We're paying too much to charter ships for our water-column surveys, so I want us to build our own underwater gliders: no propeller, just sinking and rising on wings, and sending data home by satellite and short-range radio each time it surfaces. Plan on 40 a year. Our own technicians will build and look after them, usually in a shed by a harbour. They should be able to get one ready for its next trip within 12 hours, pull the data and trim it for saltier or fresher water, all without opening the dry part.

It'll work down to 1,000 m and must be rated for 1,200 m. I'd like 400 km a trip, straight survey lines and short turns at the ends. Two people and a small davit have to handle it, so 75 kg at most in air. Our vans take 3 m of length with everything fitted, and the boat's rack takes 1.35 m across. It has to carry the CTD we already use. That has a body 122 mm long, 22 wide and 26 high, and an 11.9 mm stem, 18 mm long under an 18 mm collar, that goes through a plain 12 mm hole and seals there. Water has to run freely through its cell. It also needs to know how far off the seabed is while it's going down.

Losing one hurts more than anything else. If the electronics die or water starts getting in, it must come up by itself, even when it's at its heaviest. Leave it in salt water for weeks and it should still come apart afterwards. I'm aiming for 30,000 euros each in parts and shop time, without the CTD. How you make it and who supplies what is up to you.

The designer's answer:

**What 1,200 m and 75 kg fix**

At 1,200 m the sea presses with 121 bar. On a closed end 220 mm across that is 12.1 MPa × π × 110² = 460 kN, so metal shoulders must carry the ends, not screws.

A glider weighs what it displaces, so the mass limit is also a volume limit. A 2 m hull of 220 mm comes to 65 kg. At 250 mm it would displace about 1.29 times as much and weigh about 84 kg, which is too heavy.

**A hull in five sections**

Titanium would resist the sea better, but tube and machining cost too much for the price aim. I take aluminium 6061-T6: two tubes, a mid bay and two caps. The tubes have a 9 mm wall, which gives a mean hoop stress of 12.1 × 110 / 9 = 148 MPa against a yield of about 240. With buckling and slight ovality I estimate collapse at 170 bar, and that needs a pressure test. The bores are honed because ovality costs strength. Two bulkheads, the rib ring and the engine plate, keep the mid bay round.

The mid bay is 14 mm thick, so wing rails and CTD can use blind screws. A land makes it 19 mm around the CTD's hole. Each joint has two 3.5 mm O-rings on a 30 mm spigot. Two M6 draw bolts close the hull from the nose, and the sea does the rest.

**Moving a litre against 121 bar**

A piston driven straight against the sea is simple. At 115 mm effective diameter it would need 12.1 MPa × 10,390 mm² = 126 kN. At 40 mm it still needs 15 kN, and a stroke of 0.8 m. I pump oil from an inner reservoir to an outer rubber bladder instead.

The reservoir's rolling diaphragm moves ±48 mm, which is ±0.5 L. A 0.1 cm³ pump needs 12.1 MPa × 0.1 cm³ / 2π = 0.19 N m, or 0.24 at 80% efficiency; the motor gives 0.31. At 2,000 rpm a full litre takes five minutes. A check valve holds the oil. At the surface a solenoid valve opens, and a hull vacuum of 0.2 bar draws the oil back with 208 N against a spring of at most 110 N.

**One battery that steers**

Separate packs for pitch and roll would be simpler to drive. A second set of 284 mm sticks needs about 0.3 m more hull, which adds 12 kg and breaks the mass limit. So one 11 kg pack slides and rolls on a 25.4 mm square beam. The beam sags about 0.1 mm under it, and the pack clears the front bars by 1.5 mm.

- **Pitch:** ±50 mm shifts the glider's centre of gravity by 11 × 50 / 65 = 8.5 mm. With that centre about 5 mm under the centre of buoyancy, a 25° glide needs 2.3 mm; the rest covers the oil's own shift. Standing upright, the pack weighs 108 N on the Tr12x2 screw. The drive is rated at 450 N, and the screw holds without power.
- **Roll:** the pack's centre lies 14 mm off the axis, so it needs 11 × 9.81 × 0.014 = 1.5 N m. The motor's 0.25 N m through a 50:1 worm at 40% efficiency gives 5. The worm is the brake, so it also keeps the pack rolled when the power fails. At ±90° that could lay the hull on its side and hold the drop weight, so the pack rolls ±50° and meets a stop at 55°. At twice its rated torque, 10 N m at the wheel, the motor would bend the worm's motor plate on that stop: 400 N on an arm of 18.4 mm makes 314 MPa at the plate's screws, against a yield of about 205. Its driver is therefore limited to the rated torque, which makes 157.

**Wings, fin and short turns**

Net weight is only about 5 N, so the 4 mm laminate wings are sized by handling more than by flight. Banking alone turns slowly, so I add a rudder of ±30°. Water loads it with well under 0.1 N m; seal friction is what the 1 N m motor is for. The sea pushes the 6 mm stock inward with 12.1 × 28.3 = 342 N, which a 6000 ball bearing takes. A lip seal and then an O-ring keep the can dry.

**Coming home dead**

Fully heavy, the engine adds 0.51 kg. A stainless weight of about 1 kg in water hangs on a burn-wire release, with its own battery and board. It drops when the processor's heartbeat stops, as it does on a leak or lost vacuum. The weight and its chute flare 4°, so play grows as it falls. Even if nothing but the pack kept the hull upright, it would heel no further than the pack's stop at 55°. In a 25° dive the chute then leans by arccos(cos 55° × cos 25°) = 59°. With the flare its lower wall still slopes 35°, so only a friction coefficient above 0.7 would hold the weight. But a pack stopped fully forward can pitch the hull to about arctan(8.5 / 5) = 60°. The wall then slopes only 21°, and 0.38 is enough. The weight needs a spring to push it out, which the model lacks.

**400 km and an overnight charge**

Primary lithium cells hold more energy, but changing them means opening the hull. Sixteen LiFePO4 sticks give 25.6 V and 48 Ah, or 1,229 Wh. One dive to 1,000 m at 25° covers 4.3 km, so 400 km takes 93 dives. Pumping a litre at 101 bar, with 80% pump and 75% motor efficiency, takes 4.7 Wh, or 440 Wh in all. About 790 Wh remain: 2.1 W on average at an assumed 0.3 m/s. Charging at 5 A takes 9.6 h, through the main switch's socket behind a hatch; the same socket carries the data.

**Making 40 a year**

Moulds for large covers don't pay at this number. Nose, tail cover and cone are flooded and bear no pressure, so they are printed in PETG and painted. Tubes and caps are turned, with seats and end faces cut together. Bulkheads start as laser-cut plate, so milling is left for rims, seats and pockets. Wings and fins are routed from phenolic laminate. The CTD mounts are sintered PA12, with the cell's 7 mm bore running on through both. The bladder needs a mould: a simple two-piece one.

Wet aluminium is anodised or painted, the hull's sealing faces in a hard 40 µm coat. Each cap has a zinc anode, and conductive rings on the dry side of the joints connect all five sections to them.

**Bought parts and leads**

Motors, pump, valves, bearings, diaphragm, modems, echo sounder and connectors are bought. The echo sounder is tilted to look straight down in a 25° dive. The front harness runs in a groove of the upper bar, outside the pack's sweep. The pack's leads twist in a loop under the electronics tray. The CTD's lead stays dry, because its stem passes the hull.

**Building and opening it**

The engine is built on the aft cap and filled with oil under vacuum. Tray, aft tube and mid bay follow, then the pack on its beam, the roll drive, the front tube and the front cap. For service, the nose comes off with two screws, and two draw bolts release the front cap. Its sounder lead is coiled, so the cap comes well clear before it is unplugged. Ballast discs of 60 g in water sit in the flooded ends.

**Check against the brief**

- **1,200 m:** to be tested. The estimated collapse margin is 1.4. The edge of the CTD's hole is tighter, at an estimated 200 MPa against 240.
- **Mass:** met, 65 kg of 75.
- **Length and width:** met, 2.70 m of 3 with antenna and 1.20 m of 1.35.
- **400 km:** to be tested; it depends on speed and standby power. Processor, CTD and sounder alone take up to 1.7 W of the 2.1, even if the sounder runs only on the way down; modems, steering, converter losses and cold cells still have to be added up.
- **Ready again in 12 hours, data out, hull closed:** 9.6 h of charging by calculation; to be tested.
- **Trim, hull closed:** missed for water fresher than 1,019 kg/m³; for the rest, to be tested in a tank. The stacks take 28 discs but only six are fitted, so just 0.36 kg can come off for fresher water. That reaches from 1,025 down to about 1,019 kg/m³, not to a river mouth. How fresh is the freshest water you survey? Below 1,019 the glider needs more discs fitted from the start, and more foam to carry them. The floats leave little room in nose and tail, so the covers must grow too, which adds length and mass. The model has none of this yet: your answer sets the number of discs, and from that the foam, the covers and the balance fore and aft have to be worked out.
- **Straight lines and short turns:** to be tested. With the pack's roll limited to ±50° for the drop weight, the hull banks by about 24°, where ±90° would give 42°. That widens the turns, and the rudder must make up for it.
- **Satellite and radio:** to be tested. With the pack forward and the bladder full, the tail should lift the antenna.
- **CTD and seabed distance:** the CTD's fit is met, with a 12 mm hole for its 11.9 mm stem and a 20 mm seat for its 18 mm collar; flow through the cell and the sounder's range to be tested.
- **Surfacing by itself:** about 0.44 kg of lift remains with the engine heavy and a leak just detected. To be tested, also at 60° of pitch with the pack on its roll stop. The wire takes three minutes and needs salt water, and a heel steeper than the pack alone can cause, say from water inside, could still hold the weight; the spring must be sized for that too. Another 0.43 litre of water uses up the lift, so the weight must be matched to the leak it has to beat.
- **Weeks in salt water:** to be tested. The laminate's bare roots can soak up water. With 0.1 mm of play in rails and spars they may jam: their swelling must be measured, then the roots sealed or the slots widened.
- **30,000 euros:** not costed. Aluminium, printed covers and bought drives serve it, but parts and shop hours must be priced before release.
- **40 a year by your technicians:** not shown; the first build has to be timed.

design.py (build123d, millimetres) builds the pieces and their assembly, and ends with product, the parts list, where each made piece names the folder of its shop programs. Its other words: bodies: what moves as one, the first standing still; joins: how the copies of a body hold; joints: a tree, each at 0 in the pose drawn; holds_by: the pair that keeps a setting, or hand, or load; couples: gears, screws, belts and cables; followers: pushed along until they touch; springs: their two ends; cables: drawn only; order: each copy with the way it comes from, and how far; show: about six seconds of the product at work; comes_out: pulls right out; slings: cloth or cord fast to two bodies; yearly: how many are made in a year; spec: the ratings, loads, sizes and flows of such a product; drives: what moves each axis; balances: it walks, flies, swims or balances; unit: two parts of one bought reducer or screw. Part 1 of 5:

FILE: design.py
"""Sea-Wing underwater glider. Stations (_X) count from the nose's tip aft, heights (_Z) from the hull's axis; port is -y."""

import math
from functools import cache

from build123d import *


# ---- Stock and standards
SHEET_2, SHEET_3, PLATE_6, PLATE_10, PLATE_16 = 1.9, 3.04, 6.35, 9.53, 15.88
HEX_SMALL, HEX_LARGE = 7.938, 9.525  # hexagon bars, across flats
PITCH = {2: 0.4, 2.5: 0.45, 3: 0.5, 4: 0.7, 5: 0.8, 6: 1, 8: 1.25}  # ISO coarse threads
CLEAR = {2: 2.4, 2.5: 2.9, 3: 3.4, 4: 4.5, 5: 5.5, 6: 6.6, 8: 9}  # ISO 273 clearance holes
CAP_HEAD = {2: 3.8, 2.5: 4.5, 3: 5.5, 4: 7, 5: 8.5, 6: 10, 8: 13}  # ISO 4762
KEY = {2: 1.5, 2.5: 2, 3: 2.5, 4: 3, 5: 4, 6: 5, 8: 6}  # hexagon sockets of cap screws
SMALL_KEY = {2.5: 1.5, 3: 2, 4: 2.5, 5: 3, 6: 4}  # of button and countersunk screws
BEARINGS = {"688": (8, 10.6, 16, 5), "6000": (10, 15.1, 26, 8), "6804": (20, 23.8, 32, 7)}  # bore, inner ring, outside, width
BONDED = {8: (8.7, 10.61, 14, 1), 10: (10.7, 12.61, 16, 1.5)}  # bonded seals: bore, steel's bore, outside, thickness
PORT_D, PORT_PITCH = 10, 1  # M10x1: bulkhead connectors, plugs and potentiometer bushes
PORT_RING, PORT_GLAND = (11, 1.5), (15, 1.15)  # face seal of what screws in from the sea, and its groove
OIL_PORT_D, OIL_PORT_PITCH = 9.73, 0.907  # G1/8
LEAD_IN, PRESS, RING_PRESS = 0.5, 0.02, 0.01  # chamfer; interference of dowels, and of bearing rings (k5, N7)
HARD_COAT = 0.02  # what hard anodising of 40 microns adds to a face; the shaft of each sealed fit is cut smaller by both coats

# ---- Hull
AXIS_H = 160  # the lower fin's tip is the lowest point
HULL_R, HULL_L = 110, 2000
NOSE_SEAM_X, FRONT_SEAM_X, AFT_SEAM_X, TAIL_SEAM_X = 245, 805, 1070, 1615
SEAM = 0.5  # chamfer on each side of a seam
TUBE_L = 496  # the longest that the lathe takes; a skirt on each cap makes up the rest
TUBE_BORE_R, BORE_LEAD_IN = 101, 0.8  # the tubes are honed round, and collapse at 170 bar
FRONT_JOINT_X, AFT_JOINT_X = FRONT_SEAM_X - TUBE_L, AFT_SEAM_X + TUBE_L
SEAT_R, SEAT_L, SPIGOT_PLAY, SPIGOT_L = 102, 32, 0.05, 30
SPIGOT_R = SEAT_R - SPIGOT_PLAY - 2 * HARD_COAT
TAPER_L, TAPER_R = 3, 0.8  # 15 degree lead-in for the O-rings
GROOVES, GROOVE_W, GROOVE_R = (5, 13), 4.7, 99.2  # from the shoulder; ISO 3601 gland for a 3.5 cord
HULL_RING = (198, 3.5)
BOND_RING, BOND_AT, BOND_W, BOND_R = (200, 2), 21, 2.65, 100.45  # a conductive ring on the dry side of each joint
COVER_WALL, REGISTER_R, REGISTER_L = 3, 106.75, 10  # nose and tail cover sit on the caps
FRONT_FACE_X, FRONT_FACE_R, FRONT_FLOOR_X, FRONT_BORE_R = 193, 54, 223, 96  # front cap
DOME_R, DOME_FILLET, DOME_BORE_R, DOME_RAMP_X = 70, 50, 100, (306, 296)
AFT_FLOOR_X, AFT_FACE_X, AFT_BORE_R, AFT_FILLET, ROD_SEAT_D = 1599, TAIL_SEAM_X + REGISTER_L, 95, 16, 12  # aft cap
BAY_L, BAY_BORE_R = AFT_SEAM_X - FRONT_SEAM_X, 96
LAND_R, LAND_L = 91, 74  # the mid bay's wall is 19 thick round the CTD's port
CLOCK_PIN, CLOCK_R, CLOCK_OUT = (4, 10), 97, 4  # dowel that clocks the mid bay
DRAW_Z, DRAW_D, DRAW_M, DRAW_HEAD, DRAW_L, DRAW_POST_X = 38, 10, 6, (12.7, 5), 48, 231  # two draw bolts close the hull
DRAW_RING, DRAW_GROOVE, DRAW_GROOVES, DRAW_JOURNAL_L = (7.5, 1.5), (7.6, 2), (3, 8), 28
DRAW_JOURNAL_D = DRAW_D - 0.05 - 2 * HARD_COAT
ANODE_D, ANODE_T, AFT_ANODE_AT, FRONT_ANODE_AT = 28, 12, (-48, -73), (26, 28)  # each on a bare pad of its cap

# ---- Ballast: discs in the flooded nose and tail, of 60 g each in water. The stacks take 28 of them, and set weight, pitch and heel
TRIM_D, NOSE_TRIM, NOSE_TRIM_COUNT, TRIM_POCKET = 42, (46, (225, 315)), 2, (45, 60)  # radius and angles; discs in a stack, of 8 at most
TAIL_TRIM, TAIL_TRIM_COUNT, TRIM_POST = (83, (125, 305)), 1, (6, 15, 10, 10)  # of 6 at most, on a spacer

# ---- Nose
NOSE_L = 210  # half axis of the ellipsoid
NOSE_SCREW_Y, CUP_D, CUP_L, CUP_SLANT = 33, 26, 12.5, 18
CUP_SEAT_X, CUP_FLOOR, NOSE_BOSS_D, NOSE_BOSS_X = 23, 3, 33, 29  # whole layers from the rim
FLOOD_D, DRAIN_X, ROOF_SLOPE = 10, 228, 55  # the inside of the tip is a cone, which prints without support
VENT_W, VENT_GAP, VENT_L = 8, 1.5, 16  # lets the air out at the top of the seam
FLOAT_X, FLOAT_END_X, FLOAT_RECESS, FLOAT_PLAY, FLOAT_DISH_R = 31, 220, (92, 12), 0.4, (60, 100)
FLOAT_BORE, FLOAT_BORE_X, FLOAT_VENT_D, FLOAT_VENT_Z, FLOAT_POST_D, ANODE_POCKET = 36, 100, 28, 48, 13, (32, 19)
ALTIMETER_D, ALTIMETER_L, ALTIMETER_X, ALTIMETER_Z, GLIDE = 40, 70, 75, -78, 25  # it looks straight down in a dive
ALTIMETER_SEAT, ALTIMETER_WINDOW, ALTIMETER_LEAD = 40.5, 42, (20, 25)
WET_COIL, DRY_COIL = (136, 121, 14, 3), (243, 275, 24, 2)  # service loops of its lead, in the float and in the cap: from, to, radius, turns

# ---- Wings
SPAN, WING_T, WING_EDGE_R, WING_TIP_R = 1200, 4, 1.5, 12
WING_X, ROOT_CHORD, TIP_CHORD, WING_SWEEP = 862, 180, 112, 19.2
RAIL_X, RAIL_L, RAIL_W, RAIL_H = 952, 282, 14, 18  # middle, length, out from the hull, height
RAIL_WEB, RAIL_SLOT = 3, WING_T + 0.1
TONGUE_L, TONGUE_W, TONGUE_H = 216, 12, 1.5  # locates the rail in the mid bay
RAIL_SCREWS = (-98, -59, -20, 20, 59, 98)  # under the wing's root
WING_SCREWS, WING_SCREW_Y = (-77, 77), 8.5

# ---- CTD
CTD_PLATE_X, CTD_PLATE_L, CTD_PLATE_W, CTD_PLATE_T = 848, 186, 58, 3  # a saddle, of this thickness over the hull's crown
CTD_Z = HULL_R + CTD_PLATE_T
CTD_X, CTD_L, CTD_W, CTD_H, CTD_GAP = 866, 122, 22, 26, 1
CTD_PLUG_W, CTD_PLUG_L, CTD_PLUG_Z = 14, 7, 17  # the sensor's ends sit in the mounts
GUARD_D, CELL_Z, CLIP_X, CLIP_L = 13, 31.5, 921, 12
CELL_D, INTAKE_D, INTAKE_L = 7, 10, 9  # the conductivity cell's bore runs on through both mounts
MOUNT_W, MOUNT_TOP_R = 26, 9
FRONT_MOUNT_L, FRONT_MOUNT_TOP, FRONT_MOUNT_H = 40, 30, 46
AFT_MOUNT_L, AFT_MOUNT_H, FOOT_L, FOOT_W, FOOT_T, FOOT_AHEAD = 42, 40, 56, 52, 4, 12
CTD_SCREW_Y, CTD_PLATE_SCREW_X, CTD_FOOT_SCREWS_X = 20, 880, (983, 1025)
MOUNT_SCREW_X, MOUNT_SCREW_Y, MOUNT_INSERT, MOUNT_SINK = 857, 7, (4, 6), 0.6
CTD_PORT_X, CTD_PORT_D, CTD_LEAD_IN, CTD_SEAT_D, CTD_SEAT_Z = FRONT_SEAM_X + BAY_L / 2, 12, 0.6, 20, 109.5  # a plain bore with a spot face
STEM_D, STEM_L, STEM_COLLAR_D = 11.9, 18, 18  # the sensor's stem passes the hull
STEM_RING, STEM_GROOVE, STEM_GROOVES = (9.5, 1.5), (9.6, 2), (3, 8)

# ---- Tail
TAIL_ARC_X, TAIL_ARC_R, TAIL_SLOPE = 1660, 480, 21
CONE_X, CONE_END_X, CONE_SPIGOT_R, CONE_SPIGOT_L = 1900, 1992, 46, 6  # the cover is longer than the printer is high
SLOT_W = 14
COVER_ANGLES, TIP_VENT_D = (55, 125, 235, 305), 4.5  # the cover's screws in the aft cap; flutes that let the air out at the cone's tip
HATCH_L, HATCH_W, HATCH_R, HATCH_PLAY, HATCH_ANGLES = 85, 98, 10, 0.5, (-16, 16)  # to the main switch and the vacuum plug, on the starboard side
FIN_T, FIN_EDGE_R = 12, 5
FIN_X, FIN_END_X, FIN_TOP_Z, FIN_SWEEP = 1648, 1764, 283, 8
KEEL_SWEEP = 25  # lower fin
FIN_SCREWS_X = (1668, 1701, 1734)
RUDDER_X, RUDDER_CHORD, RUDDER_Z, RUDDER_SWING = 1772, 42, 100, 30
STRAP_X, STRAP_L, STRAP_Z, STRAP_H, STRAP_T, STRAP_LAND = 1657, 148, 230, 30, 13, 8
STRAP_BOLTS_X, STRAP_BORE = (1720, 1791), 6.35
STOCK_D, STOCK_IN, LINK_PIN, CROSS_PIN, CROSS_PIN_Z = 6, 30, (6, 80), (2.5, 12), 118
LINK_SEAT = 6.1  # room for epoxy
ANTENNA_D, ANTENNA_L, ANTENNA_IN = 14, 740, 40
SOCKET_D, SOCKET_THREAD, SOCKET_X, COAX_BORE = 24, (18, 1.5, 18), 1904, 9.5
SOCKET_PILOT_D, SOCKET_PILOT_L, SOCKET_PLAY = 20, 10, 0.06
JACK_D, JACK_IN, JACK_SCREW_X = 9, 12, 1892  # the antenna plugs onto a jack that stands in the tail block
SPAR_Z, SPAR_T, SPAR_W, SPAR_END_X, SPAR_STEP_X, SPAR_STEP_Z = 72, 12, 44, 1811, 1796, 76
SPAR_FOOT_T, SPAR_FOOT_Z, SPAR_LUG_T, SPAR_LUG_Z, FIN_SEAT = 12, 100, 10, 52, 2
SPAR_SCREW, TAIL_SCREW = (14, 93), (7, 59)  # y and z
FIN_ROOT_Z, FLOAT_SCREW_Z = SPAR_Z + SPAR_T - FIN_SEAT, SPAR_Z + SPAR_T / 2
TAIL_FLOAT_X, TAIL_FLOAT_END_X, FLOAT_SCREW_X, FLOAT_GRIP = 1690, 1872, 1717, 12
FLOAT_STEPS = ((1743, 30), (1809, 37))  # station and y: room for the rudder can, and for the weight's chute
FLOAT_HOLLOW_R, FLOAT_HOLLOW_X, FLOAT_SEAT_W = 61, 1750, 13  # room for the full bladder and the washers
BLOCK_T, BLOCK_W, BLOCK_H, BLOCK_TOP_Z, BLOCK_BOSS_Z, BLOCK_FILLET = 10, 28, 132, 20, -13, 6  # tail block
BLOCK_BOSS_X, BLOCK_END_X = 1887, 1930

# ---- Drop weight
WEIGHT_X, WEIGHT_D, WEIGHT_FLARE, WEIGHT_SHOULDER, WEIGHT_SCREW_L = 1858, 64, 4, 12, 40  # widest at the skin; flare in degrees
CHUTE_Z, CHUTE_PLAY, CHUTE_WALL = -20, 1.5, 2
RELEASE_D, RELEASE_L, RELEASE_Z, RELEASE_TAP, RELEASE_WINDOW = 28, 11, 5, 6.5, (8, 3)  # burn-wire release
LINK_T, LINK_BOSS, LINK_TAP, LINK_GRIP = 3, (12, 8), 9, 7  # its link, which falls with the weight
WIRE_Z = RELEASE_Z - RELEASE_L
WEIGHT_Z = WIRE_Z - LINK_T
WEIGHT_SCREW_Z = WEIGHT_Z - LINK_BOSS[1] + LINK_GRIP - WEIGHT_SCREW_L

# ---- Rudder drive
CAN_FLANGE_D, CAN_SCREW, HEAD_T, HEAD_PILOT_D, HEAD_PILOT_L, HEAD_SPIGOT_L = 55, 16.5, 8, 16, 7, 12
PILOT_RELIEF = 0.3  # over the head's pilot, so that its flange alone bears on the spar
CAN_D, CAN_SEAT_D, CAN_BORE, CAN_FLANGE_T, CAN_L, CAN_FLOOR = 39, 34, 25, 6, 118, 10
CAN_RING, CAN_GROOVE_D, CAN_GROOVE_W, CAN_GROOVE_AT = (30, 2), 30.8, 2.65, 3
STOCK_SEAL_D, STOCK_SEAL_L, SEAL_ROOM, GLAND_BUSH_L, GLAND_BUSH_BORE = 12, 3.6, 4, 3, 6.03  # the first seal, and the bush that backs it
STOCK_RING, GLAND_D, GLAND_L, BACKUP_T = (6, 1.5), 8.4, 3.4, 1.4  # the second seal, and its back-up ring
MOTOR_CUP_L, MOTOR_CUP_BORE, MOTOR_CUP_FLOOR, CUP_PIN, CUP_PIN_R = 15, 22.5, 3, (2, 8), 15
HEAD_Z = SPAR_Z - HEAD_T
GLAND_Z = SPAR_Z + HEAD_PILOT_L - SEAL_ROOM - GLAND_BUSH_L  # underside of the bush
THRUST_Z = HEAD_Z - HEAD_SPIGOT_L  # underside of the bearing
RUDDER_MOTOR_Z = THRUST_Z - MOTOR_CUP_L
STOCK_FOOT, STOCK_COLLAR, STOCK_SCREW_Z = 10, (14, 3), 45

# ---- Gear motors: diameter, gearbox, motor, shaft, flat, flat's length, shaft's length, boss, bolt circle, screw, its depth
PITCH_MOTOR = (28, 33, 38, 6, 5.5, 12, 16, 16, 22, 3, 5)
ROLL_MOTOR = (22, 21.7, 32, 4, 3.5, 8, 12, 12, 17, 2.5, 4)
RUDDER_MOTOR = (22, 28, 41, 4, 3.5, 8, 12, 12, 17, 2.5, 4)  # with its encoder

# ---- Chassis
ROD_R, ROD_ANGLES = 84, (45, 135, 225, 315)
RING_R, RETAINER_RING_R, BULKHEAD_R, PILOT_L = 100.5, 100, BAY_BORE_R - 0.1, 4  # rib ring and engine plate keep the mid bay round
SHRINK_GAP = 3  # the hull shortens by 0.6 over the chassis at depth
RETAINER_X = FRONT_JOINT_X + SPIGOT_L + SHRINK_GAP  # front face of the retaining ring
RIB_X = FRONT_SEAM_X - SPIGOT_L + PILOT_L  # aft face of the rib ring, in the mid bay
BAR_R, BAR_W, BAR_ANGLES, BAR_SCREW_Y, BAR_TAP = 92, 25.4, (90, 210, 330), 9.5, 12  # three flat bars join the rings
BAR_L, DUCT_W, DUCT_H, FORK_L = RIB_X - RETAINER_X - 2 * PLATE_10, 10, 3.5, 18  # the upper one's groove is the front harness's duct
PILOT_NOTCH_W, PILOT_NOTCH_R = 30, 89  # for the bars' screws and the dowel
SLIDE_D, SLIDE_T, SLIDE_STEM, SLIDE_PRESS = 8, 0.9, (5, 6), 0.05  # the retaining ring slides in the tube on four pads
STICK_D, STICK_L, STICK_PLAY, STICK_LEAD_D, FIXED_POCKET = 33, 284, 0.2, 6, 5  # battery sticks
PAD_D, PAD_T, PAD_FITTED = 32, 3, 2  # a sponge pad under each stick takes up its length
STICK_ROOM = STICK_L + PAD_FITTED
FIXED_STICKS = ((-18.5, -67), (18.5, -67))  # y and z
ENGINE_PLATE_X = RIB_X + STICK_ROOM - FIXED_POCKET
AFT_ROD_L = (AFT_FLOOR_X - ENGINE_PLATE_X - PLATE_10) / 2
HARNESS_Z, ENGINE_NOTCH_W, ENGINE_NOTCH_Z, LIMBER_W, LIMBER_Z = 86, 74, 66, 10, -90  # notches for cables, and for water to reach the leak probes
WINDOW_D, RETAINER_WINDOWS = 42, (68, (*ROD_ANGLES, 180))  # lightening holes
WIDE_WINDOW_D, RIB_WINDOWS, ENGINE_WINDOWS = 44, (54, (30, 90, 150, 210, 330)), ((-60, 0), (0, 0), (60, 0))  # the middle one leads to the oil's filling plug
BEARING_LIP_D, SMALL_LIP_D = 29, 13  # shoulders for outer rings
ROD_TAP, ROD_STUD = {5: 12, 6: 15}, {5: 9, 6: 11}

# ---- Roll drive
ROLL_RANGE, ROLL_STOP = 50, 55  # the worm may hold the pack there without power, and the drop weight must still fall in a dive
MODULE, PRESSURE_ANGLE, BACKLASH = 1, 20, 0.1
WHEEL_TEETH, WHEEL_W, WHEEL_HUB_D, WHEEL_BORE, WHEEL_L = 50, 8, 23.5, 16, 16
WORM_PITCH_D, WORM_L, WORM_BODY_D, WORM_GAP, WORM_SCREW_Z = 13, 16, 10.2, 32, -14
LEAD_ANGLE = math.degrees(math.asin(MODULE / WORM_PITCH_D))
WHEEL_PITCH_D = MODULE * WHEEL_TEETH / math.cos(math.radians(LEAD_ANGLE))
WORM_LEAD = math.pi * WHEEL_PITCH_D / WHEEL_TEETH
WORM_X, WORM_Y = RETAINER_X - WHEEL_L + WHEEL_W / 2, round((WHEEL_PITCH_D + WORM_PITCH_D) / 2, 1)
BRACKET_T, BRACKET_Y, BRACKET_GAP_Y, BRACKET_LIP = 23, (21.5, 56), 42, 2
BRACKET_SCREWS, MOTOR_PLATE_SCREWS = ((49, -7), (49, 15)), ((-6, 50), (6, 50))
WORM_END = WORM_GAP / 2 + BEARINGS["688"][3]
BEARING_CAP_D, BEARING_CAP_EAR, LOW_SCREW_R, STOP_SCREW_R = 40, 10, 27, 21
SHAFT_KEY, KEY_DEPTH, KEYWAY_R, CIRCLIP_GROOVE = (5, 12), 3, 10.3, (15.2, 1.1)  # DIN 6885 and DIN 471
POT_POST_L, POT_POST_R, POT_POST_ANGLES, POT_PLATE_R, POT_TAB = 40, 46, (60, 240), 14, 7.8
STOP_PIN, STOP_PIN_R, STOP_PIN_IN = (6, 12), 18, 7  # meets the heads of two of the bearing cap's screws
STOP_ANGLE = ROLL_STOP + math.degrees(math.acos((STOP_PIN_R**2 + STOP_SCREW_R**2 - (STOP_PIN[0] + CAP_HEAD[5]) ** 2 / 4) / (2 * STOP_PIN_R * STOP_SCREW_R)))
POT_SHAFT_D, POT_FLAT, POT_BUSH = 6, 4.5, (7, 0.75, 7)  # 16 mm rotary potentiometer
POT_X = RETAINER_X - POT_POST_L - SHEET_2

# ---- Pitch drive and moving pack
PACK_X, PITCH_RANGE, PITCH_STOP = 553, 50, 50.3
BEAM, BEAM_X, BEAM_END_X, SQUARE_X, SQUARE_END_X = 25.4, 310, 780, 354, 758
POT_BORE_L, POT_SCREW_X, CABLE_BORE, CABLE_SLOT_X = 12, 315, 13, (728, 756)
ROLL_THREAD, ROLL_PLUG_D, ROLL_PLUG_L = (14, 1, 8), 15, 34  # the connector in the beam's end passes the bearing
GUIDE_L, GUIDE_PITCH, GUIDE_H, GUIDE_GRIP, CARRIAGE_HOLES = 150, 40, 16, 5.5, (20, 25)  # miniature profile rail 15
DRIVE_L, DRIVE_W, DRIVE_BASE_Z, MOTOR_WALL, MOTOR_WALL_Z, BEARING_WALL, BEARING_WALL_Z = 70, 32, 43, 6, 70, 18, 89
DRIVE_SCREWS, SCREW_Z, SENSOR_Z = (-12, 10), 54, 80
SADDLE_L, SADDLE_W, SADDLE_T, SADDLE_SCREW_Y = 46, 56, 8, 22
SADDLE_Z = BEAM / 2 + GUIDE_H
GUIDE_AT, SADDLE_AT = (DRIVE_L + GUIDE_L) / 2, DRIVE_L / 2 + PITCH_STOP + SADDLE_L / 2
PACK_HALF = SADDLE_AT + SADDLE_L / 2  # to the inside of each end plate
PACK_R, PACK_POCKET = 90.5, STICK_ROOM / 2 - PACK_HALF
OUTER_STICKS, INNER_STICKS = (72, 10, 27.7), (38.5, 4, 53)  # radius, count and step about the bottom
PACK_ROD_R, PACK_ROD_ANGLES = 85, (62, 118, 214.6, 325.4)
BEAM_WINDOW, MOTOR_NOTCH, PACK_LEAD_AT, PACK_LEAD_D = (38, -15.5, 25), (34, 38.5), (-30, 60), 8.5
SCREW_D, SCREW_LEAD, SCREW_L, SCREW_END_L = 12, 2, 164, 48  # Tr12x2
BEARING_FLANGE_D, BEARING_FLANGE_T = 18, 1.1  # F688
SCREW_JOURNAL_L = BEARING_WALL + 2 * BEARING_FLANGE_T
NUT_D, NUT_FLANGE_D, NUT_FLANGE_T, NUT_PCD = 18, 32, 6, 25
COUPLING_D, COUPLING_L, COUPLING_BORE, COUPLING_FLAT, COUPLING_SCREW = 16, 24, 6, 2.5, 7.5
SENSOR_D, SENSOR_L, SENSOR_BUSH_L, SENSOR_ROD_L, SENSOR_TIP = 16, 150, 8, 190, 6  # linear potentiometer
STRIKER_Y, STRIKER_OUT = 20.5, 6  # a screw in each saddle sets where its limit switch trips
LIMIT_AT, LIMIT_Z, LIMIT_PITCH, SWITCH_T, PLUNGER_OFF = DRIVE_L / 2 - STRIKER_OUT - 7.9, SADDLE_Z + SADDLE_T / 2, 9.5, 6.4, 2.5

# ---- Buoyancy engine
STROKE, STROKE_STOP = 48, 49  # each way: 0.5 litre
SPARE_STROKE = 4  # the bladder is empty before the piston meets the lid, so the sea's pressure can't reach the reservoir
RESERVOIR_X, RESERVOIR_R, RESERVOIR_WALL, RESERVOIR_FLOOR = 1161, 60, 5, 18  # the diaphragm's plane
FLANGE_R, FLANGE_T, FLANGE_SCREW_R, POST_R, FLANGE_SPIGOT = 74.5, 8, 69.5, 70, 2
DIAPHRAGM_T, DIAPHRAGM_R, DIAPHRAGM_FOLD, DIAPHRAGM_SQUEEZE = 1, 65, 29, 0.2
PISTON_R, PISTON_L, PISTON_HEAD, PISTON_WALL, PISTON_EDGE_R, RETAINER_R = 55, 56, 12, 2.5, 2, 53
CLAMPED_T = DIAPHRAGM_T - DIAPHRAGM_SQUEEZE
FLANGE_X, CUP_FLOOR_X = RESERVOIR_X - CLAMPED_T - FLANGE_SPIGOT, RESERVOIR_X - CLAMPED_T - SHEET_3 - STROKE_STOP
SUMP_D, SUMP_L, FLOOR_POCKET_R, FLOOR_POCKET_L, FLOOR_RIB_W = 18, 12, (14, 58), 12, 24
LID_X, LID_T, LID_WALL, LID_BOSS_D, VENT_D = RESERVOIR_X + PISTON_L + STROKE_STOP + SPARE_STROKE, 8, 2.5, 32, 20
SPRING_D, SPRING_WIRE, SPRING_COILS, SPRING_FREE, SPRING_SEAT = 47, 2.8, 9, 210, 3
SPRING_X = RESERVOIR_X + PISTON_HEAD - SPRING_SEAT
SPRING_L = LID_X + SPRING_SEAT - SPRING_X
GUIDE_ROD, BALL_BUSH, BUSH_LIP, LEVEL_SENSOR_Z = (12, 185), (21, 30), 2, 38
BUSH_X, BUSH_GROOVE, BUSH_MOUTH = LID_X + SPRING_SEAT + BUSH_LIP, (22, 1.1), 3  # DIN 472
PUMP_Z, MANIFOLD_W, MANIFOLD_H, MANIFOLD_T, MANIFOLD_CORNER, VALVE_Y = -38, 108, 50, 50, 12, 33
MANIFOLD_X, MANIFOLD_SCREW = AFT_FLOOR_X - MANIFOLD_T, (17, 18)
CAVITY_THREAD, CAVITY_L, NOSE_BORE, CHECK_THREAD, CHECK_L = (18, 1.5, 12), 21, (11, 30), (8, 1, 36.5), 5  # cartridge cavities
HEAD_RING, HEAD_GLAND, CARTRIDGE_NECK = (15.5, 2), (19, 2.6), 15.8  # seals a cartridge from the hull
NOSE_RING, NOSE_GROOVE, NOSE_GROOVE_AT, NOSE_LEAD_IN = (8, 1.5), (8.6, 2), 24, 0.6  # seals its pressure side from its suction side
CHECK_HEAD = (10.5, 2)
SUCTION_AT, PRESSURE_AT, GALLERY_D, GALLERY_L, OIL_D, FACE_RING, FACE_GLAND = 16.5, 41, 8, 90, 5, (8, 2), (12, 1.5)
PUMP_D, PUMP_L, PUMP_FLANGE_D, PUMP_FLANGE_T, PUMP_PCD, PUMP_SHAFT_L = 36, 75, 58, 7, 50, 15
BELL_D, BELL_BORE, BELL_L, BELL_FLANGE_T, BELL_FLOOR = 42, 35, 40, 5, 4
PUMP_X = MANIFOLD_X - PUMP_L
PUMP_MOTOR_X, PUMP_COUPLING_Z = PUMP_X - BELL_L, 22.5
PUMP_MOTOR_L, PUMP_MOTOR_PILOT, PUMP_MOTOR_PCD, PUMP_MOTOR_SHAFT_L = 100, 22, 29, 20
VALVE_D, VALVE_L, RELIEF_L = 28, 60, 40
ELBOW_H, ELBOW_REACH, HOSE_IN, HOSE_D, HOSE_BORE, FILTER_L = 15, 23.5, 18.5, 8, 6, 70
HOSE_Y = MANIFOLD_W / 2 + ELBOW_H
HOSE_ANGLE, CUP_PORT_R = math.degrees(math.atan2(PUMP_Z, HOSE_Y)), math.hypot(HOSE_Y, PUMP_Z) - ELBOW_H
CUP_PORT_X, SUCTION_X = CUP_FLOOR_X - RESERVOIR_FLOOR / 2, MANIFOLD_X + SUCTION_AT
FILTER_X = (CUP_PORT_X + SUCTION_X) / 2
HOSE_L = FILTER_X - CUP_PORT_X - FILTER_L / 2 - ELBOW_REACH + 2 * HOSE_IN
BLADDER_R, BLADDER_T, BLADDER_L, BLADDER_CROWN, BLADDER_FOLD = 59, 2, 83, 46, 4  # half full, with 0.53 litre
DRAIN_RIBS, DRAIN_RIB_W, DRAIN_RIB_H, DRAIN_RIB_R = 24, 2, 1.5, (20, 46)  # inside its crown
BLADDER_FLANGE_R, BLADDER_SCREW_R, BLADDER_RING_R, BLADDER_RING_T, BLADDER_GAP, AFT_OIL_D = 69.7, 65.5, 71.5, 6.6, 1.6, 4.2
SCREEN_D, SCREEN_T, SCREEN_HOLE, SCREEN_RINGS, PLENUM = 12, 2, 1, ((1.8, 5), (3.8, 10)), (9.5, 3.5)  # carries the empty bladder over the oil port
AFT_PORTS = {"antenna": (41.5, 72), "rudder": (-75, 35), "switch": (80.5, 20), "release": (-83, 0), "vacuum": (80.5, -20), "depth": (-75, -35)}
PENETRATOR_AF, PENETRATOR_L, PENETRATOR_BORE, ANGLED_H = 16, 10, 6, 11
WET_NOSE, WET_PLUG_D, WET_PLUG_L, COAX_NOSE, COAX_PLUG_L = (12, 20), 15, 34, (6.5, 16), 26  # bulkhead connectors

# ---- Electronics
TRAY_Z, TRAY_W, TRAY_FLANGE_W, TRAY_FLANGE_Z, TRAY_BEND_R, TRAY_SCREW = 10, 156, 84, 44, 4, (30, 36)
TRAY_X, CRADLE_R, CRADLE_WINDOW, CRADLE_ROD_D = 785, LAND_R - 1, (90, -46), 11.3  # its front flange carries the fixed battery
TRAY_SLOT_X, TRAY_SLOT = 942, (12, 40)  # for the roll frame's leads
TRAY_WINDOW, TRAY_WINDOWS = (70, 50), ((850, -30), (999, -34), (999, 34))  # lightening holes under the boards
BOARD_T, BOARD_POST, BOARD_EDGE = 1.6, 8, 4
BOARDS = {"Control": (865, -30, 132, 86), "Power": (999, 0, 94, 146), "Release": (826, 47, 54, 52)}  # middle and size
SOCKETS = {  # from each board's middle
    "Power": {"pump": (31, -54), "valve": (31, -37), "rudder": (31, -17), "switch": (31, 20), "fixed pack": (31, 38), "moving pack": (31, 56), "link": (-33, -33), "pitch": (-33, 16), "roll": (-33, 32)},
    "Control": {"link": (57, -3), "level": (42, -33), "depth": (42, -24), "leak": (42, -15), "satellite": (42, -3), "radio": (42, 12), "service": (42, 23), "limits": (42, 35), "pitch": (28, 35),
                "compass": (24, -36), "roll": (-56, -12), "altimeter": (-56, 8), "ctd": (-56, 28), "heartbeat": (-16, 36)},
    "Release": {"battery": (18, 0), "wire": (0, 17), "heartbeat": (0, -19)},
}
LANE_Z, LANE_PITCH, RISER_Z, BEND = 79, 5.5, 48, 3.3  # the harness, and its bends in diameters
DUCT_Z, DUCT_PITCH, DUCT_DIP_Z, SAG_Z = BAR_R + PLATE_6 - DUCT_H + 1.5, 3.2, 90, -40
JUNCTION, JUNCTION_Z, JUNCTION_SCREW_Y, JUNCTION_PLUG = (14, 44, 16), 70, 28, (8, 12)  # the front harness ends on the retaining ring
JUNCTION_WAYS = {"pot": -15, "leak": -5, "altimeter": 5, "motor": 15}
FUSE, FUSE_EARS, PACK_FUSE_AT, FIXED_FUSE_AT = (14, 24, 16), 17, (-40, 30), (0, -38)
PROBE_D, PROBE_T, FRONT_PROBE_AT, AFT_PROBE_AT = 14, 4, (0, -86), (0, -72)  # leak probes
PROBE_POST_L = 80  # carries the front one into the cap's hollow, where water gathers in a dive
DIPLEXER, DIPLEXER_AT, DIPLEXER_EARS = (18, 30, 14), (60, 22), 20
BOARD_Z = TRAY_Z + SHEET_3 + BOARD_POST
CELLS, CELLS_AT, CLAMP_WALL, CLAMP_SCREW_Y = (70, 35, 17.5), (898, 48), 2, 25  # emergency battery
COMPASS, COMPASS_AT, COMPASS_SCREW_Y = (30, 26, 13), (905, -52), 17  # under the tray, 140 from the pack at its nearest
MODEM, MODEMS_Z, MODEM_SCREW_Y, EAR_T = (34, 70, 28), (10, 50), 41, 3

HANG, STAND = (Align.CENTER, Align.CENTER, Align.MAX), (Align.CENTER, Align.CENTER, Align.MIN)
FROM_X = (Align.MIN, Align.CENTER, Align.MIN)


# ---- Features that many pieces share
def outline(*points, plane=Plane.XZ):
    """A closed sketch through points; (u, v, radius) is reached by an arc, clockwise if the radius is positive."""
    with BuildSketch(plane) as sketch:
        with BuildLine():
            for a, b in zip(points, points[1:] + points[:1]):
                RadiusArc(a[:2], b[:2], b[2]) if len(b) > 2 else Line(a[:2], b)
        make_face()
    return sketch.sketch


def polar(radius, angles):
    return [(radius * math.cos(math.radians(a)), radius * math.sin(math.radians(a))) for a in angles]


def corners(u, v):
    return [(a * u, b * v) for a in (-1, 1) for b in (-1, 1)]


def face_at(point, normal):
    """A place on a face; holes made there run against the normal."""
    return Location(Plane(point, z_dir=normal))


def on(height, points):
    return Locations(*[(u, v, height) for u, v in points])


def round_about(radius, angles, height):
    """Places on the side of a round piece."""
    return Locations(*[face_at((radius * u, radius * v, height), (u, v, 0)) for u, v in polar(1, angles)])


def bore(d, depth, lead_in=0.0):
    Cylinder(d / 2, depth, align=HANG, mode=Mode.SUBTRACT)
    if lead_in:
        Cone(d / 2, d / 2 + lead_in, lead_in, align=HANG, mode=Mode.SUBTRACT)


def tapped(m, depth):
    """A blind thread, and the tap drill's hole under it."""
    bore(m, depth)
    bore(m - PITCH[m], depth + 2 * PITCH[m])


def countersunk(m, depth):
    """For ISO 10642 heads."""
    bore(CLEAR[m], depth, (2.24 * m - CLEAR[m]) / 2)


def counterbored(m, depth):
    """For ISO 4762 heads."""
    bore(CLEAR[m], depth)
    bore(math.ceil(CAP_HEAD[m] + 1), m + 0.5)


def oil_port():
    """G1/8, for a push-in elbow."""
    bore(OIL_PORT_D, 8)
    bore(8.8, 10)


def spigot(z, way):
    """The outline of a hull spigot with its two glands and the bonding ring's groove, from its shoulder at z to its end."""
    grooves = [*[(at, GROOVE_W, GROOVE_R) for at in GROOVES], (BOND_AT, BOND_W, BOND_R)]
    glands = [p for at, width, root in grooves for p in ((SPIGOT_R, at), (root, at), (root, at + width), (SPIGOT_R, at + width))]
    return [(r, z + way * s) for r, s in ((SPIGOT_R, 0), *glands, (SPIGOT_R, SPIGOT_L - TAPER_L), (SPIGOT_R - TAPER_R, SPIGOT_L))]


def shank_glands(radius, places, groove):
    """The outline of the O-ring grooves in a shank."""
    root, width = groove
    return [p for at in places for p in ((radius, at), (root / 2, at), (root / 2, at + width), (radius, at + width))]


def tail_radius(x):
    slope = math.radians(TAIL_SLOPE)
    along = min(max(x - TAIL_ARC_X, 0), TAIL_ARC_R * math.sin(slope))
    return HULL_R - TAIL_ARC_R + math.sqrt(TAIL_ARC_R**2 - along**2) - max(x - TAIL_ARC_X - along, 0) * math.tan(slope)


WEIGHT_RIM_Z = WEIGHT_D / 2 * math.tan(math.radians(TAIL_SLOPE)) - tail_radius(WEIGHT_X)


def weight_radius(z):
    return WEIGHT_D / 2 - (z - WEIGHT_RIM_Z) * math.tan(math.radians(WEIGHT_FLARE))


def board_holes(name):
    """At the corners, and in the middle of long sides."""
    u, v = (size / 2 - BOARD_EDGE for size in BOARDS[name][2:])
    return corners(u, v) + [(0, v), (0, -v)] * (u > 50) + [(u, 0), (-u, 0)] * (v > 50)


def motor_holes(motor):
    return polar(motor[8] / 2, ROD_ANGLES)


PACK_STICKS = [p for r, count, step in (OUTER_STICKS, INNER_STICKS) for p in polar(r, [270 + step * (k - (count - 1) / 2) for k in range(count)])]
EIGHT = [22.5 + 45 * k for k in range(8)]
MANIFOLD_SCREWS = [(y, PUMP_Z + z) for y, z in corners(*MANIFOLD_SCREW)]
MODEM_SCREWS = [(side * MODEM_SCREW_Y, z) for z in MODEMS_Z for side in (-1, 1)]
GUIDE_SCREWS_X = [PACK_X + side * GUIDE_AT + (k - 1.5) * GUIDE_PITCH for side in (-1, 1) for k in range(4)]
LIMIT_SCREWS = [(x, LIMIT_Z + math.copysign(PLUNGER_OFF, x) + z) for x, z in corners(LIMIT_AT, LIMIT_PITCH / 2)]
BEARING_CAP_SCREWS = [(0, -LOW_SCREW_R), *polar(STOP_SCREW_R, (90 - STOP_ANGLE, 90 + STOP_ANGLE))]
BAR_SCREWS = [tuple(Vector(BAR_R + PLATE_6 / 2, side * BAR_SCREW_Y).rotate(Axis.Z, a))[:2] for a in BAR_ANGLES for side in (-1, 1)]
JUNCTION_SCREWS = [(side * JUNCTION_SCREW_Y, JUNCTION_Z) for side in (-1, 1)]
PACK_FUSE_SCREWS = [(PACK_FUSE_AT[0], PACK_FUSE_AT[1] + side * FUSE_EARS) for side in (-1, 1)]
FIXED_FUSE_SCREWS = [(FIXED_FUSE_AT[0] + side * FUSE_EARS, FIXED_FUSE_AT[1]) for side in (-1, 1)]
DIPLEXER_SCREWS = [(DIPLEXER_AT[0], DIPLEXER_AT[1] + side * DIPLEXER_EARS) for side in (-1, 1)]
NOSE_POSTS = [(side * NOSE_SCREW_Y, 0) for side in (-1, 1)]
HATCH_SCREW_X = TAIL_SEAM_X + REGISTER_L / 2
BOARD_POSTS = [(BOARDS[name][0] + x, BOARDS[name][1] + y) for name in BOARDS for x, y in board_holes(name)]
CTD_FOOT_SCREWS = [(x, side * CTD_SCREW_Y) for x in CTD_FOOT_SCREWS_X for side in (-1, 1)]
CTD_PLATE_SCREWS = [(CTD_PLATE_SCREW_X, side * CTD_SCREW_Y) for side in (-1, 1)]
CLAMP_SCREWS = [(CELLS_AT[0], CELLS_AT[1] + side * CLAMP_SCREW_Y) for side in (-1, 1)]
COMPASS_SCREWS = [(COMPASS_AT[0], COMPASS_AT[1] + side * COMPASS_SCREW_Y) for side in (-1, 1)]
TRAY_SCREWS = [(side * TRAY_SCREW[0], TRAY_SCREW[1]) for side in (-1, 1)]
CARRIAGE_SCREWS = corners(CARRIAGE_HOLES[0] / 2, CARRIAGE_HOLES[1] / 2)
SADDLE_SCREWS = [(side * SADDLE_SCREW_Y, SADDLE_Z + SADDLE_T / 2) for side in (-1, 1)]
NUT_SCREWS = [(y, SCREW_Z + z) for y, z in polar(NUT_PCD / 2, ROD_ANGLES)]


# ---- Pressure hull. Round pieces stand on their z axis, which points aft; their y is up.
# Spigots, glands, seats, shoulders and ports are hard anodised like the rest, and masked from the paint only. Bare are threads, the anodes' pads,
# and the groove and track of each bonding ring, which lie dry behind both O-rings and join all five sections to the anodes.
def make_hull_tube():
    """The same tube fore and aft; its chamfered end meets the mid bay."""
    seat = [(SEAT_R + TAPER_R, 0), (SEAT_R, TAPER_L), (SEAT_R, SEAT_L), (TUBE_BORE_R, SEAT_L + 2)]
    with BuildPart() as tube:
        revolve(outline((HULL_R, SEAM), (HULL_R - SEAM, 0), *seat, *[(r, TUBE_L - z) for r, z in seat[::-1]], (HULL_R, TUBE_L)), Axis.Z)
    return tube.part


def make_mid_bay():
    """Thick enough for the blind screws of the wing rails and the CTD. The land keeps the edge of the CTD's port at 200 MPa at 1,200 m."""
    front, back, port, flank = -SPIGOT_L, BAY_L + SPIGOT_L, CTD_PORT_X - FRONT_SEAM_X, LAND_L / 2 + BAY_BORE_R - LAND_R
    land = [(BAY_BORE_R, port + flank), (LAND_R, port + LAND_L / 2), (LAND_R, port - LAND_L / 2), (BAY_BORE_R, port - flank)]
    with BuildPart() as bay:
        revolve(outline((BAY_BORE_R, front + BORE_LEAD_IN), (BAY_BORE_R + BORE_LEAD_IN, front), *spigot(0, -1)[::-1], (HULL_R - SEAM, 0), (HULL_R, SEAM), (HULL_R, BAY_L - SEAM),
                        (HULL_R - SEAM, BAY_L), *spigot(BAY_L, 1), (BAY_BORE_R + BORE_LEAD_IN, back), (BAY_BORE_R, back - BORE_LEAD_IN), *land), Axis.Z)
        with Locations(*[face_at((y, HULL_R, x - FRONT_SEAM_X), (0, 1, 0)) for x, y in CTD_PLATE_SCREWS + CTD_FOOT_SCREWS]):
            tapped(4, 10.5)
        with Locations(face_at((0, CTD_SEAT_Z, port), (0, 1, 0))):
            Cylinder(CTD_SEAT_D / 2, CTD_PLATE_T, align=STAND, mode=Mode.SUBTRACT)
            bore(CTD_PORT_D, HULL_R - LAND_R + 1)
            Cone(CTD_PORT_D / 2, CTD_PORT_D / 2 + CTD_LEAD_IN, CTD_LEAD_IN / math.tan(math.radians(30)), align=HANG, mode=Mode.SUBTRACT)
        for side in (-1, 1):
            floor = Plane((side * (HULL_R - TONGUE_H), 0, RAIL_X - FRONT_SEAM_X), x_dir=(0, 0, 1), z_dir=(side, 0, 0))
            with BuildSketch(floor):
                SlotOverall(TONGUE_L + 0.1, TONGUE_W + 0.1)
            extrude(amount=2 * TONGUE_H, mode=Mode.SUBTRACT)
            with Locations(*[floor.location * Pos(x, 0) for x in RAIL_SCREWS]):
                tapped(4, 6.6)
        with BuildSketch(Plane((-HULL_R, 0, front), x_dir=(0, 0, 1), z_dir=(1, 0, 0))):  # notch for the clocking dowel
            SlotOverall(2 * CLOCK_OUT + CLOCK_PIN[0] + 1, CLOCK_PIN[0] + 0.1)
        extrude(amount=HULL_R - BAY_BORE_R + 1, mode=Mode.SUBTRACT)
    return bay.part


def make_front_cap():
    """The thick floor and its wide fillet keep the edge of the middle port at 155 MPa at 1,200 m."""
    seam, face, floor, neck, ramp = (x - FRONT_JOINT_X for x in (NOSE_SEAM_X, FRONT_FACE_X, FRONT_FLOOR_X, *DOME_RAMP_X))
    with BuildPart() as cap:
        revolve(outline((0, face), (FRONT_FACE_R, face), (REGISTER_R, seam - REGISTER_L, -DOME_R), (REGISTER_R, seam), (HULL_R - SEAM, seam), (HULL_R, seam + SEAM),
                        (HULL_R, 0), *spigot(0, 1), (FRONT_BORE_R, SPIGOT_L), (FRONT_BORE_R, neck), (DOME_BORE_R, ramp), (DOME_BORE_R, floor + DOME_FILLET),
                        (DOME_BORE_R - DOME_FILLET, floor, DOME_FILLET), (0, floor)), Axis.Z)
        with Locations(*[face_at((0, side * DRAW_Z, face), (0, 0, -1)) for side in (-1, 1)]):
            bore(DRAW_D, floor - face, LEAD_IN)
        for points, m, depth in (([*NOSE_POSTS, *polar(*NOSE_TRIM)], 6, 12.5), ([FRONT_ANODE_AT], 5, 9.5)):
            with Locations(*[face_at((y, z, face), (0, 0, -1)) for y, z in points]):
                tapped(m, depth)
        with Locations(face_at((0, 0, face), (0, 0, -1))):
            bore(PORT_D, floor - face)  # the altimeter's connector
    return cap.part


def make_draw_bolt():
    """Sealed twice on its shank, so that it stays tight when the hull shortens by 0.8 at depth. Tightened to 1.5 N m with a torque driver."""
    flats, head = DRAW_HEAD
    journal, thread = DRAW_JOURNAL_D / 2, DRAW_M / 2
    with BuildPart() as bolt:
        with BuildSketch():
            RegularPolygon(flats / 2, 6, major_radius=False)
        extrude(amount=-head)
        revolve(outline((0, 0), (journal, 0), *shank_glands(journal, DRAW_GROOVES, DRAW_GROOVE), (journal, DRAW_JOURNAL_L - 2), (thread, DRAW_JOURNAL_L),
                        (thread, DRAW_L - LEAD_IN), (thread - LEAD_IN, DRAW_L), (0, DRAW_L)), Axis.Z)
    return bolt.part


def make_aft_cap():
    """Carries the buoyancy engine inside, the bladder and the tail frame outside. The wide fillet keeps the corner under 0.6 of yield at 1,200 m."""
    seam, face, floor = (x - AFT_JOINT_X for x in (TAIL_SEAM_X, AFT_FACE_X, AFT_FLOOR_X))
    with BuildPart() as cap:
        revolve(outline((0, floor), (AFT_BORE_R - AFT_FILLET, floor), (AFT_BORE_R, floor - AFT_FILLET, AFT_FILLET), (AFT_BORE_R, -SPIGOT_L), *spigot(0, -1)[::-1], (HULL_R, 0), (HULL_R, seam - SEAM),
                        (HULL_R - SEAM, seam), (REGISTER_R, seam), (REGISTER_R, face - 1), (REGISTER_R - 1, face), (0, face)), Axis.Z)
        with on(face, AFT_PORTS.values()):
            bore(PORT_D, face - floor + AFT_FILLET)
        with on(floor, polar(ROD_R, ROD_ANGLES)):
            bore(ROD_SEAT_D, AFT_FILLET)
        with Locations((0, PUMP_Z, face)):
            bore(SCREEN_D, SCREEN_T)
            bore(*PLENUM)
            bore(AFT_OIL_D, face - floor)
        with on(face, polar(BLADDER_SCREW_R, EIGHT)):
            tapped(4, 10.5)
        with on(face, [*corners(*SPAR_SCREW), AFT_ANODE_AT]):
            tapped(5, 9.5)
        with on(face, polar(*TAIL_TRIM)):
            tapped(6, 11.5)
        with round_about(REGISTER_R, HATCH_ANGLES + COVER_ANGLES, HATCH_SCREW_X - AFT_JOINT_X):
            tapped(3, 8)
        for points, m, depth in ((polar(ROD_R, ROD_ANGLES), 6, 12.5), (MANIFOLD_SCREWS, 5, 11.5), (MODEM_SCREWS, 4, 8.5), ([*DIPLEXER_SCREWS, AFT_PROBE_AT], 3, 6.5)):
            with Locations(*[face_at((y, z, floor), (0, 0, -1)) for y, z in points]):
                tapped(m, depth)
    return cap.part


# ---- Flooded nose
def nose_shape(inset, start, end):
    """Half the section of the nose, inset from its skin, between two stations."""
    with BuildSketch(Plane.XZ) as sketch:
        with Locations((0, NOSE_L)):
            Ellipse(HULL_R - inset, NOSE_L - inset)
            Rectangle(HULL_R - inset, NOSE_L, align=Align.MIN)
        with Locations((0, start)):
            Rectangle(HULL_R, end - start, align=Align.MIN, mode=Mode.INTERSECT)
    return sketch.sketch


def on_beam(distance):
    """A place on the altimeter's beam, ahead of its face, in the coordinates of nose and float."""
    (down, ahead), = polar(1, [GLIDE])
    return face_at((0, ALTIMETER_Z - distance * down, ALTIMETER_X - distance * ahead), (0, -down, -ahead))

def make_nose():
    with BuildPart() as room:
        revolve(nose_shape(COVER_WALL, 0, NOSE_SEAM_X), Axis.Z)
        Cone(0, NOSE_SEAM_X * math.tan(math.radians(ROOF_SLOPE)), NOSE_SEAM_X, align=STAND, mode=Mode.INTERSECT)
        with on(NOSE_BOSS_X, NOSE_POSTS):
            bore(NOSE_BOSS_D, NOSE_BOSS_X)
    with BuildPart() as nose:
        revolve(nose_shape(0, 0, NOSE_SEAM_X), Axis.Z)
        add(room.part, mode=Mode.SUBTRACT)
        with on(CUP_SEAT_X, NOSE_POSTS):
            bore(CUP_D + 0.5, CUP_SEAT_X)
        with on(NOSE_BOSS_X, NOSE_POSTS):
            bore(CLEAR[6], NOSE_BOSS_X)
        with Locations((0, 0, 2 * COVER_WALL), face_at((0, 2 * COVER_WALL - HULL_R, DRAIN_X), (0, 1, 0))):
            bore(FLOOD_D, 3 * COVER_WALL)  # it floods at the tip and drains underneath
        with Locations(on_beam(ALTIMETER_D / 2)):
            bore(ALTIMETER_WINDOW, ALTIMETER_D / 2)
        with Locations((0, HULL_R - COVER_WALL, NOSE_SEAM_X)):
            Box(VENT_W, 2 * VENT_GAP, VENT_L, align=HANG, mode=Mode.SUBTRACT)
            Box(VENT_W, 3 * COVER_WALL, VENT_GAP, align=HANG, mode=Mode.SUBTRACT)
    return nose.part


def make_nose_cup():
    """Spreads a nose screw's load. Its face is slanted to lie in the skin, so it is bonded into the nose."""
    with BuildPart() as cup:
        Cylinder(CUP_D / 2, 2 * CUP_L, align=STAND)
        chamfer(cup.edges().sort_by(Axis.Z)[0], LEAD_IN)
        split(bisect_by=Plane((0, 0, CUP_L)).rotated((0, CUP_SLANT, 0)), keep=Keep.BOTTOM)
        with Locations((0, 0, 2 * CUP_L)):
            bore(CLEAR[6], 2 * CUP_L)
            bore(16, 2 * CUP_L - CUP_FLOOR)
    return cup.part


def make_nose_float():
    """Brings the glider to neutral buoyancy, and holds the altimeter and the coil of its lead; syntactic foam for 1,500 m"""
    seat, rim = FLOAT_DISH_R
    with BuildPart() as block:
        revolve(nose_shape(COVER_WALL + FLOAT_PLAY, FLOAT_X, FLOAT_END_X), Axis.Z)
        with Locations((0, 0, FLOAT_PLAY)):
            Cone(0, NOSE_SEAM_X * math.tan(math.radians(ROOF_SLOPE)), NOSE_SEAM_X, align=STAND, mode=Mode.INTERSECT)
        revolve(outline((0, FRONT_FACE_X), (seat, FRONT_FACE_X), (rim, FLOAT_END_X, -DOME_R), (0, FLOAT_END_X)), Axis.Z, mode=Mode.SUBTRACT)
        with Locations((0, 0, FRONT_FACE_X)):
            bore(*FLOAT_RECESS)
            bore(FLOAT_BORE, FRONT_FACE_X - FLOAT_BORE_X)
        for points, d, depth in ((NOSE_POSTS, FLOAT_POST_D, FRONT_FACE_X), (polar(*NOSE_TRIM), *TRIM_POCKET), ([FRONT_ANODE_AT], *ANODE_POCKET), ([(0, FLOAT_VENT_Z)], FLOAT_VENT_D, FLOAT_RECESS[1])):
            with on(FLOAT_END_X, points):
                bore(d, FLOAT_END_X - FRONT_FACE_X + depth)
        with Locations(on_beam(ALTIMETER_D / 2)):
            bore(ALTIMETER_SEAT, ALTIMETER_D / 2 + ALTIMETER_L)
        with Locations(on_beam(-ALTIMETER_L)):
            bore(*ALTIMETER_LEAD)
    return block.part


# ---- Wings
def make_wing():
    """Root at y = 0, nose at x = 0; faced to its thickness, and bare where the rail holds it."""
    length = SPAN / 2 - HULL_R - RAIL_WEB
    tip = length * math.tan(math.radians(WING_SWEEP))
    with BuildPart() as wing:
        with BuildSketch() as plan:
            Polygon((0, 0), (ROOT_CHORD, 0), (tip + TIP_CHORD, length), (tip, length), align=None)
            fillet(plan.vertices().group_by(Axis.Y)[-1], WING_TIP_R)
        extrude(amount=WING_T / 2, both=True)
        fillet([e for e in wing.edges().filter_by(Plane.XY) if e.center().Y > 1], WING_EDGE_R)
        with on(WING_T / 2, [(RAIL_X + x - WING_X, WING_SCREW_Y - RAIL_WEB) for x in WING_SCREWS]):
            bore(CLEAR[4], WING_T)
    return wing.part


def make_wing_rail():
    """Its back lies on the hull at y = 0."""
    back = Plane.XZ.offset(TONGUE_H)
    with BuildPart() as rail:
        with BuildSketch(Plane.XZ):
            RectangleRounded(RAIL_L, RAIL_H, 3)
        extrude(amount=-RAIL_W)
        with BuildSketch(back):
            SlotOverall(TONGUE_L, TONGUE_W)
        extrude(amount=-TONGUE_H)
        with Locations((0, RAIL_WEB, 0)):
            Box(RAIL_L, RAIL_W, RAIL_SLOT, align=(Align.CENTER, Align.MIN, Align.CENTER), mode=Mode.SUBTRACT)
        with Locations(*[face_at((x, RAIL_W, 0), (0, 1, 0)) for x in RAIL_SCREWS]):
            bore(10, RAIL_W - RAIL_WEB)
        with Locations(*[face_at((x, RAIL_WEB, 0), (0, 1, 0)) for x in RAIL_SCREWS]):
            countersunk(4, RAIL_WEB + TONGUE_H)
        with on(RAIL_H / 2, [(x, WING_SCREW_Y) for x in WING_SCREWS]):
            countersunk(4, RAIL_H / 2)
            bore(4, RAIL_H)
    return rail.part


# ---- CTD mounts, about the sensor's front end on top of the plate
HULL_AXIS = face_at((0, 0, -CTD_Z), (1, 0, 0))


def make_ctd_plate():
    """A saddle on the round hull, which keeps its full wall."""
    with BuildPart() as plate:
        with BuildSketch():
            with Locations((CTD_PLATE_X + CTD_PLATE_L / 2 - CTD_X, 0)):
                RectangleRounded(CTD_PLATE_L, CTD_PLATE_W, 3)
        extrude(amount=-3 * CTD_PLATE_T)
        with Locations(HULL_AXIS):
            Cylinder(HULL_R, 2 * CTD_PLATE_L, mode=Mode.SUBTRACT)
        with on(0, [(x - CTD_X, y) for x, y in CTD_FOOT_SCREWS + CTD_PLATE_SCREWS]):
            bore(CLEAR[4], 3 * CTD_PLATE_T)
        with Locations((CTD_PORT_X - CTD_X, 0, 0)):
            bore(CTD_SEAT_D, 3 * CTD_PLATE_T)
        with Locations(*[face_at((MOUNT_SCREW_X - CTD_X, side * MOUNT_SCREW_Y, -CTD_PLATE_T - MOUNT_SINK), (0, 0, -1)) for side in (-1, 1)]):
            bore(CLEAR[3], 2 * CTD_PLATE_T, (2.24 * 3 - CLEAR[3]) / 2 + MOUNT_SINK)
    return plate.part


def mount_plan(length, height):
    """Square toward the sensor at x = 0 and round away from it."""
    r = MOUNT_W / 2
    return outline((0, r), (r - length, r), (r - length, -r, -r), (0, -r), plane=Plane.XY.offset(height))


def ctd_end(play):
    """The sensor's square end, at x = 0."""
    with BuildSketch(Plane.YZ) as sketch:
        with Locations((0, CTD_PLUG_Z)):
            RectangleRounded(CTD_PLUG_W + play, CTD_PLUG_W + play, 3)
    return sketch.sketch


def make_ctd_front_mount():
    """Its toe reaches down to the hull ahead of the plate. The flared intake faces the flow, and leads straight into the cell."""
    intake = (FRONT_MOUNT_L - FRONT_MOUNT_TOP) * (CELL_Z - INTAKE_D) / FRONT_MOUNT_H - FRONT_MOUNT_L
    with BuildPart() as mount:
        extrude(mount_plan(FRONT_MOUNT_L, 0), 2 * CTD_PLATE_T, dir=(0, 0, -1))
        with Locations((CTD_PLATE_X - CTD_X - 0.5, 0, 0)):
            Box(FRONT_MOUNT_L, CTD_PLATE_W, 2 * CTD_PLATE_T, align=(Align.MIN, Align.CENTER, Align.MAX), mode=Mode.SUBTRACT)
        with Locations(HULL_AXIS):
            Cylinder(HULL_R + 0.4, 2 * CTD_PLATE_L, mode=Mode.SUBTRACT)
        loft([mount_plan(FRONT_MOUNT_L, 0), mount_plan(FRONT_MOUNT_TOP, FRONT_MOUNT_H)])
        fillet(mount.edges().group_by(Axis.Z)[-1].sort_by(Axis.X)[:3], MOUNT_TOP_R)
        extrude(ctd_end(0.5), -CTD_PLUG_L - 1, mode=Mode.SUBTRACT)
        with Locations(face_at((intake, 0, CELL_Z), (-1, 0, 0))):
            bore(CELL_D, FRONT_MOUNT_L)
            Cone(CELL_D / 2, INTAKE_D / 2, INTAKE_L, align=HANG, mode=Mode.SUBTRACT)
        with Locations(*[face_at((MOUNT_SCREW_X - CTD_X, side * MOUNT_SCREW_Y, 0), (0, 0, -1)) for side in (-1, 1)]):
            bore(MOUNT_INSERT[0], MOUNT_INSERT[1] + 2.5)
    return mount.part


def make_ctd_aft_mount():
    """The cell's water leaves through it, into the wake. Built like the front mount, and turned round."""
    end = CTD_X + CTD_L
    with BuildPart() as mount:
        extrude(mount_plan(AFT_MOUNT_L, 0), AFT_MOUNT_H, dir=(0, 0, 1))
        fillet(mount.edges().group_by(Axis.Z)[-1].sort_by(Axis.X)[:3], MOUNT_TOP_R)
        with BuildSketch():
            with Locations((FOOT_AHEAD - FOOT_L / 2, 0)):
                RectangleRounded(FOOT_L, FOOT_W, 6)
            Rectangle(FOOT_L, MOUNT_W, align=(Align.MIN, Align.CENTER), mode=Mode.SUBTRACT)
        extrude(amount=FOOT_T)
        with on(FOOT_T, [(end - x, y) for x, y in CTD_FOOT_SCREWS]):
            bore(CLEAR[4], FOOT_T)
        extrude(ctd_end(0.5), -CTD_PLUG_L - 1, mode=Mode.SUBTRACT)
        with Locations(face_at((0, 0, CELL_Z), (1, 0, 0))):
            bore(CELL_D, AFT_MOUNT_L)
    return mount.part


# ---- Flooded tail
def hatch_plan(inset):
    """Seen from starboard; it opens into the cover's front rim."""
    with BuildSketch(Plane((0, 0, 0), x_dir=(0, 0, 1), z_dir=(1, 0, 0))) as plan:
        RectangleRounded(2 * (HATCH_L - inset), HATCH_W - 2 * inset, HATCH_R - inset)
    return plan.sketch


def chute_section(offset):
    """Half the section of the weight's flared way, about its axis in the cover's coordinates."""
    plane = Plane((0, 0, WEIGHT_X - TAIL_SEAM_X), x_dir=(1, 0, 0), z_dir=(0, 0, 1))
    return outline((0, CHUTE_Z), (weight_radius(CHUTE_Z) + offset, CHUTE_Z), (weight_radius(-HULL_R) + offset, -HULL_R), (0, -HULL_R), plane=plane)
